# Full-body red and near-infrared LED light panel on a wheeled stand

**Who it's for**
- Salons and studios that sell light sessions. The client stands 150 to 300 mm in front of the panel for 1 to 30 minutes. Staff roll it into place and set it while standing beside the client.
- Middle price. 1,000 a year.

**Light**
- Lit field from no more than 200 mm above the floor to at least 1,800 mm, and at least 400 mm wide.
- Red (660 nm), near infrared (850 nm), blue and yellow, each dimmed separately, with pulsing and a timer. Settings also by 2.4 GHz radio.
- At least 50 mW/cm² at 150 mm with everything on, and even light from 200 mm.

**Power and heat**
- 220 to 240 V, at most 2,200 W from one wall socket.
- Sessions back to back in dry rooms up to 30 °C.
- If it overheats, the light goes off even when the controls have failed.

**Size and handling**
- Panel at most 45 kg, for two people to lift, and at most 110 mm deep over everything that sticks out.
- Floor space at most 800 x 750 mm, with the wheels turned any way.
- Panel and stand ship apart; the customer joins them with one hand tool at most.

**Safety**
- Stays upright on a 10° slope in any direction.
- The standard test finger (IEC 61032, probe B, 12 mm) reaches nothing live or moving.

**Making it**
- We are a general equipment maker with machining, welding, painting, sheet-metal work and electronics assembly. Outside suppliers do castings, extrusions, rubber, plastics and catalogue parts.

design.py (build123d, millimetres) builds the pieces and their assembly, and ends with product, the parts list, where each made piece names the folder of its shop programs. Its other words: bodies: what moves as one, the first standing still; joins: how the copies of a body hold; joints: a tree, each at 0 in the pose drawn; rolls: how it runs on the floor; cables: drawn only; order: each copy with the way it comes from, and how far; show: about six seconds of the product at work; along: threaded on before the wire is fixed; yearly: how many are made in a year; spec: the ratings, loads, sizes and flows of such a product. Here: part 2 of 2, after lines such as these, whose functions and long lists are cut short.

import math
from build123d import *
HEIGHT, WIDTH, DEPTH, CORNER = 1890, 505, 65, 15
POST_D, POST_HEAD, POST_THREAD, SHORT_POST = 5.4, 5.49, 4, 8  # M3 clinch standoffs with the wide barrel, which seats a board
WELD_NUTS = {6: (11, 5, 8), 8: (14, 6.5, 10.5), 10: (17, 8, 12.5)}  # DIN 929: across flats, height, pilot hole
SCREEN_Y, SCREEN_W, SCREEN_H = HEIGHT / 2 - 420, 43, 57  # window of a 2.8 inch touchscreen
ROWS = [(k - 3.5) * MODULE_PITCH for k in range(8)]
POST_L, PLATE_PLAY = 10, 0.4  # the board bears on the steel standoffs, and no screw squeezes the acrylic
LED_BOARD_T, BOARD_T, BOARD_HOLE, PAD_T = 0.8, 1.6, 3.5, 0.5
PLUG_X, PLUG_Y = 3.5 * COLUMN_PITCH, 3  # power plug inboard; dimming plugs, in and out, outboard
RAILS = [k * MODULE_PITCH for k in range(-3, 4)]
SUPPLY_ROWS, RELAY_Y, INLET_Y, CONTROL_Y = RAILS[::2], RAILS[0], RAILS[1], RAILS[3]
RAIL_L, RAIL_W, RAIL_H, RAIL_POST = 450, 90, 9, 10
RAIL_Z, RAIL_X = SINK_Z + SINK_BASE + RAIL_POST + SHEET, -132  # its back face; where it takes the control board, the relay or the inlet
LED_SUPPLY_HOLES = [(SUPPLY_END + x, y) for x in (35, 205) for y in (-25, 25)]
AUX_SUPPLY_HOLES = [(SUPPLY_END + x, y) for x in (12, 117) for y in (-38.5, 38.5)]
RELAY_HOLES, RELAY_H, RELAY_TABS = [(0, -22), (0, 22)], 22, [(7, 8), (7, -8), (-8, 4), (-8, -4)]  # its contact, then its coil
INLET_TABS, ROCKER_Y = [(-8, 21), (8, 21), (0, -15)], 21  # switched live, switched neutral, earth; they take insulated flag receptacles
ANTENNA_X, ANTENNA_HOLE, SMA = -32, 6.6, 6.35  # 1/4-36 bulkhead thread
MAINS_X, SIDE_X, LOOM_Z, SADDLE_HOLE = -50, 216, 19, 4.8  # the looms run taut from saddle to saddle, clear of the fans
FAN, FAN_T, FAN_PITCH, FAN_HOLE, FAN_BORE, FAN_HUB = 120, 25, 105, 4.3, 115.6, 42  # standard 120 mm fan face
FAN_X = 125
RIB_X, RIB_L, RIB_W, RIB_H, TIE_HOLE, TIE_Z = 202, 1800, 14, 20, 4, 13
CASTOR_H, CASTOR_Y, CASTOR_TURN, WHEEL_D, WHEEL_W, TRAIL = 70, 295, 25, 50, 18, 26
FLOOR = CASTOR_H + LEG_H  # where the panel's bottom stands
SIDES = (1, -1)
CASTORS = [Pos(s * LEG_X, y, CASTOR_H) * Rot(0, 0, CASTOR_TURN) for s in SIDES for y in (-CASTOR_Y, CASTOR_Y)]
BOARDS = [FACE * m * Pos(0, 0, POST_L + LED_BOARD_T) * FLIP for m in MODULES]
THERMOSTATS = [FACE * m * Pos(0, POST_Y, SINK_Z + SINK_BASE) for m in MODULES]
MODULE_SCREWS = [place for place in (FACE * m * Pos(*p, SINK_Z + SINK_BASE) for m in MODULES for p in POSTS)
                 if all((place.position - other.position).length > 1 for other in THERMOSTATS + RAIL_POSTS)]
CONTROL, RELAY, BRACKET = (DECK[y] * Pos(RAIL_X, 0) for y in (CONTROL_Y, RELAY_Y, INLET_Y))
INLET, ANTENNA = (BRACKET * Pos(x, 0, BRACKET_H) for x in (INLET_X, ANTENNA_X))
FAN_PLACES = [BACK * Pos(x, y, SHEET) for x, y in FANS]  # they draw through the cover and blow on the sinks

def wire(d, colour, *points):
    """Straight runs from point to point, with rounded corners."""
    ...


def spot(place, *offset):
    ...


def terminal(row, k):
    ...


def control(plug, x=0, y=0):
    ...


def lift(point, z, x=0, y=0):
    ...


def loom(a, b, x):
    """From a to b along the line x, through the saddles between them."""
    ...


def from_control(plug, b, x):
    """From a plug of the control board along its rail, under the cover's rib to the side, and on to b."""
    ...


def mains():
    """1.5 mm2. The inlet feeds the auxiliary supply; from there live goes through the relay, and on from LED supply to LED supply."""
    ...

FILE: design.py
def harness():
    """All is wired and tied in the open shell. Only the fans' plug and an earth lead go on to the cover, while it lies beside the screen's
    side; their slack folds between the rib and the side wall."""
    yield from mains()
    over = RAIL_Z + LOOM_Z
    # 36 V, 1.25 mm2, which bears all that a supply gives: each feeds the four boards round it
    for k, board in enumerate(BOARDS):
        row, way = SUPPLY_ROWS[k // 4], 1 if k % 4 > 1 else -1
        for colour, screw, pin in (("black", 3, -2), ("red", 5, 2)):
            a, b = terminal(row, screw + (way > 0)), spot(board, PLUG_X + pin, 0, 0)
            yield wire(2.6, colour, a, lift(a, over + 16), (b[0] / 2, row + way * 45, over + 16), lift(b, over, y=-10 * way), b)
    for k, (s, plug) in enumerate(zip(SIDES, ("left", "right"))):
        # dimming: five cores, into one plug of each board and out of the other
        ins, outs = ([spot(board, -PLUG_X, v * s * PLUG_Y, 0) for board in BOARDS[k::2]] for v in (-1, 1))
        yield wire(3.6, "grey", *from_control(control(plug), lift(ins[0], over - 6), s * (SIDE_X - 4)), ins[0])
        for a, b in zip(outs, ins[1:]):
            yield wire(3.6, "grey", a, *loom(lift(a, over - 6), lift(b, over - 6), s * SIDE_X), b)
        # the thermostats lie in series with the relay's coil, so that heat or a broken lead cuts the LED supplies, whatever the controller does
        leads = [[[spot(place, 13, v, 2), spot(place, 80, 8 + v, 3), spot(place, 109, 8 + v, 5)] for v in (-1.3 * s, 1.3 * s)] for place in THERMOSTATS[k::2]]
        for pin, lead in ((1.25, leads[0][0]), (3.75, leads[-1][1])):
            yield wire(1.5, "white", *from_control(control("heat", s * pin), lift(lead[-1], over - 6), s * (SIDE_X + 4)), *lead[::-1])
        for (_, a), (b, _) in zip(leads, leads[1:]):
            yield wire(1.5, "white", *a, *loom(lift(a[-1], over - 6), lift(b[-1], over - 6), s * (SIDE_X + 4)), *b[::-1])
        # 12 V to the fans, whose leads have piggyback plugs and are tied to the ribs; the ties aren't drawn
        for colour, v in (("black", -1), ("red", 1)):
            fans, x, start = [(s * (FAN_X + FAN / 2), y + 2 * v, DEPTH - 3) for y in ROWS], s * (RIB_X - 8 + v), control("fans", y=v * (4 + 2 * s))
            slack = [(-RIB_X - u - v, CONTROL_Y + y, z) for u, y, z in ((12, -10, over - 2), (22, 110, over + 6), (10, 110, over + 10), (6, 25, over + 3), (4, 20, over - 4), (-8, 20, over - 4))]
            yield wire(2, colour, start, lift(start, over - 2, -8), *slack, (8 - RIB_X, CONTROL_Y + 20, DEPTH - 8), (x, CONTROL_Y + 40, DEPTH - 8), lift(fans[4], DEPTH - 8, 8 * s), fans[4])
            for a, b in zip(fans, fans[1:]):
                yield wire(2, colour, a, (x, a[1] + 15, DEPTH - TIE_Z), (x, b[1] - 15, DEPTH - TIE_Z), b)
    for colour, k, v in (("black", 3, -1), ("red", 5, 1)):
        a, b = terminal(INLET_Y, k), spot(RELAY, *RELAY_TABS[2 + (v > 0)], RELAY_H + 8)
        yield wire(2.4, colour, *from_control(control("power", y=2 * v), (-RIB_X - 4, INLET_Y + 50, over - 4), v - SIDE_X), (MAINS_X - 20, INLET_Y + 50, over),
                   lift(a, over + 10, -12), a)
        yield wire(1.5, colour, *from_control(control("relay", -1.25 * v), (-RIB_X - 4, RELAY_Y + 20, over - 4), v - SIDE_X), (10 - RIB_X, RELAY_Y + 20, over - 4),
                   lift(b, b[2] + 3, -15), b)
    socket = (SHORT_POST + BOARD_T + 4 - WIDTH / 2, SCREEN_Y, 44)
    yield wire(3.5, "grey", *from_control(control("screen"), lift(socket, 44, 10), -SIDE_X), socket)
    end = spot(ANTENNA, 0, 0, -7)
    yield wire(1.8, "black", *from_control(control("antenna"), (-RIB_X - 4, INLET_Y + 46, over - 4), 3 - SIDE_X), (end[0], INLET_Y + 46, over - 4),
               lift(end, end[2] - 10), end)


def copies(name, last, first=1):
    return [f"{name}-{k}" for k in range(first, last + 1)]


def made(folder, material, finish):
    return {"folder": folder, "material": material, "finish": finish}


def bought(name, material, finish, grams, *threads):
    return {"bought": name, "material": material, "finish": finish, "grams": grams, "threads": list(threads)}


def thread(d, start, end, male=False, at=(0, 0)):
    return {"male": male, "d": d, "pitch": {3: 0.5, 4: 0.7, 6: 1, SMA: 25.4 / 36, 8: 1.25, 10: 1.5}[d], "from": [*at, start], "to": [*at, end]}


def put(names, way, travel=80):
    return {"put": names, "from": way, "travel": travel}


def hinge(name, on, place, axis, **more):
    return {"name": name, "type": "hinge", "on": on, "moves": name, "at": tuple(place.position),
            "axis": tuple((place * Pos(*axis)).position - place.position), **more}


def aside(name, first, *steps):
    return {"group": name, "steps": [{"put": [first]}, *steps]}


def leg_steps(n, s, holder):
    ends = (2 * n - 1, 2 * n)
    return {"group": f"leg {n}", "steps": [
        {"put": [f"Leg-{n}"]}, put([f"Castor nut-{k}" for k in ends], ABOVE),
        {"put": [f"Ballast-{n}"], "path": [[0, 0, 12], [0, -600, 0]]},  # slides in over the castor's nut
        put([f"Leg cap-{ends[0]}"], FRONT, 120), put([f"Leg cap-{ends[1]}"], BEHIND, 120),
        aside(f"spigot {n}", f"Spigot-{n}", {"put": [f"Spigot nut-{n}"], "path": [[0, 5, 0], [80, 0, 0]]}), put([f"@spigot {n}"], (-s, 0, 0)),
        aside(f"holder {n}", holder, put([f"Knob boss-{n}"], ABOVE)), put([f"@holder {n}"], ABOVE),
        put(copies("Guide pad", 3 * n, 3 * n - 2), (-s, 0, 0)),
        *[put([f"Castor {part}-{k}" for part in ("head", "fork", "wheel")], BELOW) for k in ends]]}

def row_steps(k):
    """Two boards are stuck and screwed to two sinks in a jig, and the row drops straight onto its standoffs."""
    sinks, pads, boards = (copies(name, 2 * k, 2 * k - 1) for name in ("Heat sink", "Thermal pad", "LED board"))
    return [{"group": f"row {k}", "steps": [{"put": boards}, put(pads, BEHIND), put(sinks, BEHIND), put(copies("Board screw", 12 * k, 12 * k - 11), FRONT)]},
            put([f"@row {k}"], BEHIND)]

def rail_steps(k):
    """A rail is loaded on the bench, and goes in as one."""
    row, steps = RAILS[k - 1], []
    if row == RELAY_Y:
        steps += [put(copies("Relay standoff", 2), BEHIND), put(["Mains relay-1"], BEHIND), put(copies("Relay screw", 2), BEHIND)]
    if row == INLET_Y:
        steps += [aside("bracket", "Inlet bracket-1", put(copies("Inlet standoff", 2), BEHIND)), put(["@bracket"], BEHIND),
                  put(["Antenna-1"], BEHIND), {"put": ["Antenna nut-1"], "path": [[0, -10, 0], [0, 0, 60]]},
                  put(["Mains inlet-1", "Mains switch rocker-1"], BEHIND), put(copies("Inlet screw", 2), BEHIND),
                  put(["Auxiliary supply-1"], BEHIND), put(copies("Auxiliary screw", 4), FRONT)]
    if row == CONTROL_Y:
        steps += [put(copies("Control standoff", 4), FRONT), put(["Control board-1"], BEHIND), put(copies("Control screw", 4), BEHIND)]
    if row in SUPPLY_ROWS:
        steps += [put([f"LED supply-{(k + 1) // 2}"], BEHIND), put(copies("Supply screw", 2 * k + 2, 2 * k - 1), FRONT)]
    return [aside(f"rail {k}", f"Driver rail-{k}", *steps, put(copies("Wire saddle", 3 * k, 3 * k - 2), BEHIND)), put([f"@rail {k}"], BEHIND)]


FRONT, BEHIND, ABOVE, BELOW, RIGHT, LEFT = (0, -1, 0), (0, 1, 0), (0, 0, 1), (0, 0, -1), (1, 0, 0), (-1, 0, 0)
BLACK, HOLDERS, ANGLES = "#262626 paint", ["Right holder-1", "Left holder-1"], ["Right mount-1", "Left mount-1"]
CASTOR = "swivel castor 50 x 18, stem M10 x 15, brake, 40 kg"
AXIAL_FAN = "axial fan 120 x 120 x 25, reverse flow, ribbed corners, 12 V 3.6 W, 135 m3/h"
C20 = "IEC appliance inlet C20 with two-pole switch and slow fuse, 16 A 250 V, screwed"
product = {
    "name": "Red light therapy LED panel on a wheeled stand",
    "yearly": 1000,
    "pieces": {
        "Front shell": made("front_shell", "steel DC01", BLACK),
        "End cap": made("end_cap", "steel DC01", BLACK),
        "Rear cover": made("rear_cover", "steel DC01", BLACK),
        "Cover rib": made("cover_rib", "steel DC01", BLACK),
        "Driver rail": made("driver_rail", "galvanised steel DX51D", "zinc steel"),
        "Inlet bracket": made("inlet_bracket", "galvanised steel DX51D", "zinc steel"),
        "Right mount": made("right_mount", "mild steel S235", BLACK),
        "Left mount": made("left_mount", "mild steel S235", BLACK),
        "Lens plate": made("lens_plate", "acrylic", "clear"),
        "LED board": made("led_board", "FR4", "white plastic"),
        "Thermal pad": made("thermal_pad", "silicone", "grey rubber"),  # a heat-conducting grade, 1.5 W/mK or more
        "Heat sink": made("heat_sink", "aluminium 6063-T6", "aluminium"),
        "Control board": made("control_board", "FR4", "green plastic"),
        "Leg": made("leg", "mild steel S235", BLACK),
        "Leg cap": made("leg_cap", "mild steel S235", BLACK),
        "Ballast": made("ballast", "mild steel S235", BLACK),
        "Spigot": made("spigot", "mild steel S235", BLACK),
        "Cross member": made("cross_member", "mild steel S235", BLACK),
        "Right holder": made("right_holder", "structural steel S355", BLACK),
        "Left holder": made("left_holder", "structural steel S355", BLACK),
        "Knob boss": made("knob_boss", "mild steel S235", BLACK),
        "Cushion": made("cushion", "rubber EPDM", "black rubber"),
        "Guide pad": made("guide_pad", "rubber EPDM", "black rubber"),
        "Touchscreen": bought("2.8 inch serial touchscreen module, 5 V 1 W", "glass", "#1aa7e0 plastic", 40),
        "LED supply": bought("slim enclosed power supply 230 V to 36 V 500 W, overload and heat protected, 232 x 81 x 31", "aluminium", "aluminium", 900,
                             *[thread(4, 0, 5, at=p) for p in LED_SUPPLY_HOLES]),
        "Auxiliary supply": bought("power supply 230 V to 12 V 100 W in a metal case, 129 x 97 x 30", "aluminium", "aluminium", 340,
                                   *[thread(3, 0, 2, at=p) for p in AUX_SUPPLY_HOLES]),  # its maker lets screws in by 2 mm only
        "Fan frame": bought(AXIAL_FAN, "pbt, glass-filled", "black plastic", 100),
        "Fan rotor": bought(AXIAL_FAN, "pbt, glass-filled", "dark grey plastic", 70),
        "Mains inlet": bought(C20, "pa6", "black plastic", 50),
        "Mains switch rocker": bought(C20, "pc", "red plastic", 2),
        # the relay's contact is a high-inrush grade, for the four LED supplies' start
        "Mains relay": bought("power relay 30 A 250 V, normally open, coil 12 V DC 1 W, with flanges and 6.3 tabs", "pbt, glass-filled", "black plastic", 33),
        "Thermostat": bought("bimetal thermostat KSD-01F in a TO-220 case, 70 C, opens when hot, 2 A, with leads", "pps", "black plastic", 2),
        "Antenna": bought("stub antenna 2.4 GHz, bulkhead thread 1/4-36, with U.FL lead", "brass", "black plastic", 6, thread(SMA, 0, -7, True)),
        "Antenna nut": bought("panel nut 1/4-36, 8 across flats", "brass", "brass", 0.4, thread(SMA, 0, 2)),
        "Wire saddle": bought("push-in wire saddle clip for a 4.8 hole, 26 high", "pa6", "white plastic", 1),
        "Castor head": bought(CASTOR, "zinc steel", "blackened steel", 37, thread(10, 0, 15, True)),
        "Castor fork": bought(CASTOR, "zinc steel", "blackened steel", 72),
        "Castor wheel": bought(CASTOR, "rubber", "light grey plastic", 32),
        "Star knob": bought("star knob 32 with M6 x 25 stud, DIN 6336", "zinc steel", "black plastic", 17, thread(6, 0, -25, True)),
        "Wing screw": bought("wing screw M8 x 16, DIN 316, zinc steel", "zinc steel", "zinc steel", 25, thread(8, 0, -16, True)),
        "Knob washer": bought("large washer M6, ISO 7093, 18 x 1.6", "zinc steel", "blackened steel", 2.8),
        "Spring washer": bought("spring lock washer M8, DIN 127 B", "spring steel", "zinc steel", 1.6),  # drawn pressed flat and unsplit
        **{name: bought(f"hexagon weld nut M{d}, DIN 929, plain steel", "mild steel S235", BLACK, grams, thread(d, -0.9, WELD_NUTS[d][1]))
           for name, d, grams in (("Mount nut", 6, 3), ("Spigot nut", 8, 6), ("Castor nut", 10, 10))},
        **{name: bought(f"blind clinch standoff M3x{high}, wide barrel, for a 5.4 hole", "steel", finish, 0.16 * high, thread(3, high, high - POST_THREAD))
           for name, high, finish in (("Module standoff", POST_L, BLACK), ("Screen standoff", SHORT_POST, BLACK), ("Control standoff", SHORT_POST, "zinc steel"))},
        "Rail standoff": bought("brass pillar M3 x 10, with a stud 6 long, 5.5 across flats", "brass", "brass", 2,
                                thread(3, 0, -6, True), thread(3, RAIL_POST, RAIL_POST - 6)),
        "Earth terminal": bought("uninsulated crimp ring terminal for an M4 stud and 1.5 to 2.5 mm2", "copper, tinned", "tin", 0.8),
        "Lock washer": bought("toothed lock washer M4, DIN 6797 A", "spring steel", "zinc steel", 0.1),
        "Fan screw": {"bought": "TAPPING 4.8x16", "finish": "blackened steel"},
        "Holder bolt": {"bought": "ISO7380 M6x25", "finish": "blackened steel"},
        # the machine screws have a nylon locking patch, and the castors' stems go in with locking compound
        **{name: {"bought": size} for name, size in {
            "Washer": "ISO7089 M8", "Cover standoff": "STANDOFF M3x4", "Inlet standoff": "STANDOFF M3x4", "Relay standoff": "STANDOFF M3x4",
            "Earth stud": "STUD M4x15", "Earth nut": "ISO4032 M4", "Module screw": "ISO7045 M3x6", "Board screw": "ISO7045 M3x6",
            "Thermostat screw": "ISO7045 M3x8", "Screen screw": "ISO7045 M3x5", "Rail screw": "ISO7045 M3x6", "Supply screw": "ISO7045 M4x5",
            "Auxiliary screw": "ISO7045 M3x3", "Control screw": "ISO7045 M3x5", "Relay screw": "ISO7045 M3x6", "Inlet screw": "ISO7045 M3x8",
            "Cover screw": "ISO7045 M3x5"}.items()},
    },
    # knobs and wing screws stand tightened, with the legs pushed home; the slots let the stand open out for a wider panel
    "bodies": {"frame": ["Cross member-1"], "mains switch": ["Mains switch rocker-1"],
               **{f"swivel {k}": [f"Castor fork-{k}"] for k in range(1, 5)}, **{f"wheel {k}": [f"Castor wheel-{k}"] for k in range(1, 5)},
               **{f"fan {k}": [f"Fan rotor-{k}"] for k in range(1, 17)}},
    "joins": [
        # MIG welds on the stand; the spigots are welded inside, through their open ends, so that the cross member butts on the legs
        *[[f"Leg cap-{k}", f"Leg-{(k + 1) // 2}", "weld"] for k in range(1, 5)],
        *[[a, b, "weld"] for n, holder in enumerate(HOLDERS, 1) for a, b in ((f"Spigot-{n}", f"Leg-{n}"), (holder, f"Leg-{n}"), (f"Knob boss-{n}", holder))],
        *[[f"Ballast-{n}", f"Leg-{n}", "weld"] for n in (1, 2)],  # at both ends, before the caps close the leg
        # TIG seams round the end caps, ground flush
        *[[name, "Front shell-1", "weld"] for name in copies("End cap", 2)],
        # projection welds under the nuts, and spot welds on the housing
        *[[f"Castor nut-{k}", f"Leg-{(k + 1) // 2}", "weld"] for k in range(1, 5)],
        *[[a, b, "weld"] for n, angle in enumerate(ANGLES, 1) for a, b in (
            (f"Spigot nut-{n}", f"Spigot-{n}"), (f"Mount nut-{n}", angle), (f"Mount nut-{n + 2}", angle), (angle, "Front shell-1"), (f"Cover rib-{n}", "Rear cover-1"))],
        ["Inlet bracket-1", "Driver rail-2", "weld"],
        # clinched: the sheet flows into a groove under each head, which isn't drawn, and holds it by form
        *[[name, "Front shell-1", "press"] for name in copies("Module standoff", 96) + copies("Screen standoff", 4) + copies("Cover standoff", 22)],
        *[[name, f"End cap-{1 + k // 3}", "press"] for k, name in enumerate(copies("Cover standoff", 28, 23))],
        *[[name, seat, "press"] for kind, count, seat in (("Control", 4, "Driver rail-4"), ("Relay", 2, "Driver rail-1"), ("Inlet", 2, "Inlet bracket-1"))
          for name in copies(f"{kind} standoff", count)],
        ["Earth stud-1", "Front shell-1", "press"], ["Earth stud-2", "Rear cover-1", "press"],
        *[[name, f"Driver rail-{1 + k // 3}", "snap"] for k, name in enumerate(copies("Wire saddle", 21))],
        # cushions, guide pads and both sides of the thermal pads are self-adhesive
        *[[name, "Cross member-1", "glue"] for name in copies("Cushion", 2)],
        *[[name, HOLDERS[k // 3], "glue"] for k, name in enumerate(copies("Guide pad", 6))],
        *[[name, f"Thermal pad-{k}", "glue"] for k in range(1, 17) for name in (f"Heat sink-{k}", f"LED board-{k}", f"LED board-{k + 1 if k % 2 else k - 1}")]],
    "joints": [
        # each castor's pedal, which locks its wheel, is drawn released and as part of the fork
        *[hinge(f"swivel {k}", "frame", place, (0, 0, 1)) for k, place in enumerate(CASTORS, 1)],
        *[hinge(f"wheel {k}", f"swivel {k}", place * Pos(TRAIL, 0, WHEEL_D / 2 - CASTOR_H), (0, 1, 0)) for k, place in enumerate(CASTORS, 1)],
        *[hinge(f"fan {k}", "frame", place, (0, 0, 1)) for k, place in enumerate(FAN_PLACES, 1)],
        hinge("mains switch", "frame", INLET * Pos(0, ROCKER_Y, 2), (0, 1, 0), range=[0, 18], holds_by=["Mains switch rocker-1", "Mains inlet-1"])],
    "rolls": {"along": [math.cos(math.radians(CASTOR_TURN)), math.sin(math.radians(CASTOR_TURN)), 0],
              "wheels": [[f"wheel {k}", f"Castor wheel-{k}"] for k in range(1, 5)]},
    "cables": list(harness()),
    # each weldment is powder coated after its last weld or clinch and before anything else goes on, threads and earth seats masked
    "order": [
        {"put": ["Cross member-1"]}, put(copies("Cushion", 2), ABOVE),
        leg_steps(1, 1, HOLDERS[0]), put(["@leg 1"], RIGHT, 120), leg_steps(2, -1, HOLDERS[1]), put(["@leg 2"], LEFT, 120),
        *[put(copies(name, 2), FRONT) for name in ("Washer", "Spring washer", "Wing screw")],
        aside("cover", "Rear cover-1", put(["Earth stud-2"], BEHIND), put(copies("Cover rib", 2), FRONT),
              put(copies("Fan frame", 16) + copies("Fan rotor", 16), FRONT), put(copies("Fan screw", 64), BEHIND),
              *[put([name], FRONT) for name in ("Earth terminal-4", "Lock washer-3", "Earth nut-3")]),
        aside("panel", "Front shell-1", put(["End cap-1"], ABOVE), put(["End cap-2"], BELOW),
              *[step for n, s in enumerate(SIDES, 1) for step in (
                  aside(f"mount {n}", ANGLES[n - 1], put([f"Mount nut-{n}", f"Mount nut-{n + 2}"], FRONT)),
                  {"put": [f"@mount {n}"], "path": [[-s * 30, 0, 0], [0, 70, 0]]})],
              put(copies("Module standoff", 96), FRONT), put(copies("Cover standoff", 28), BEHIND), put(copies("Screen standoff", 4) + ["Earth stud-1"], RIGHT),
              {"put": ["Touchscreen-1"], "path": [[-40, 0, 0], [0, 80, 0]]}, {"put": copies("Screen screw", 4), "path": [[-30, 0, 0], [0, 80, 0]]},
              *[{"put": copies("Lens plate", 16 * n, 16 * n - 15), "path": [[0, 12, 0], [-s * 16, 0, 0], [0, 60, 0]]} for n, s in enumerate(SIDES, 1)],
              put(copies("Lens plate", 96, 33), BEHIND), *[step for k in range(1, 9) for step in row_steps(k)],
              put(copies("Module screw", len(MODULE_SCREWS)) + copies("Rail standoff", 28) + copies("Thermostat", 16), BEHIND),
              put(copies("Thermostat screw", 16), BEHIND),
              *[{"put": [name], "path": [[-28, 0, 0], [0, 60, 0]]}
                for name in ("Earth terminal-1", "Lock washer-1", "Earth nut-1", "Earth terminal-2", "Earth terminal-3", "Lock washer-2", "Earth nut-2")],
              *[step for k in range(1, 8) for step in rail_steps(k)], put(copies("Rail screw", 28), BEHIND),
              put(["@cover"], BEHIND), put(copies("Cover screw", 28), BEHIND)),
        put(["@panel"], ABOVE, 150), put(copies("Knob washer", 4), BEHIND), put(copies("Star knob", 2) + copies("Holder bolt", 2), BEHIND)],
    "show": [{"move": {"roll": -250}, "seconds": 1.5},
             {"move": {"mains switch": 18, **{f"swivel {k}": -60 for k in range(1, 5)}}, "seconds": 1},
             {"light": True, "seconds": 0.5},
             {"move": {f"fan {k}": 1440 for k in range(1, 17)}, "seconds": 3, "steady": True}],
    "spec": {"volts": 230, "watts": 1960, "ip": 20, "size": [None, None, FLOOR + HEIGHT]},
}
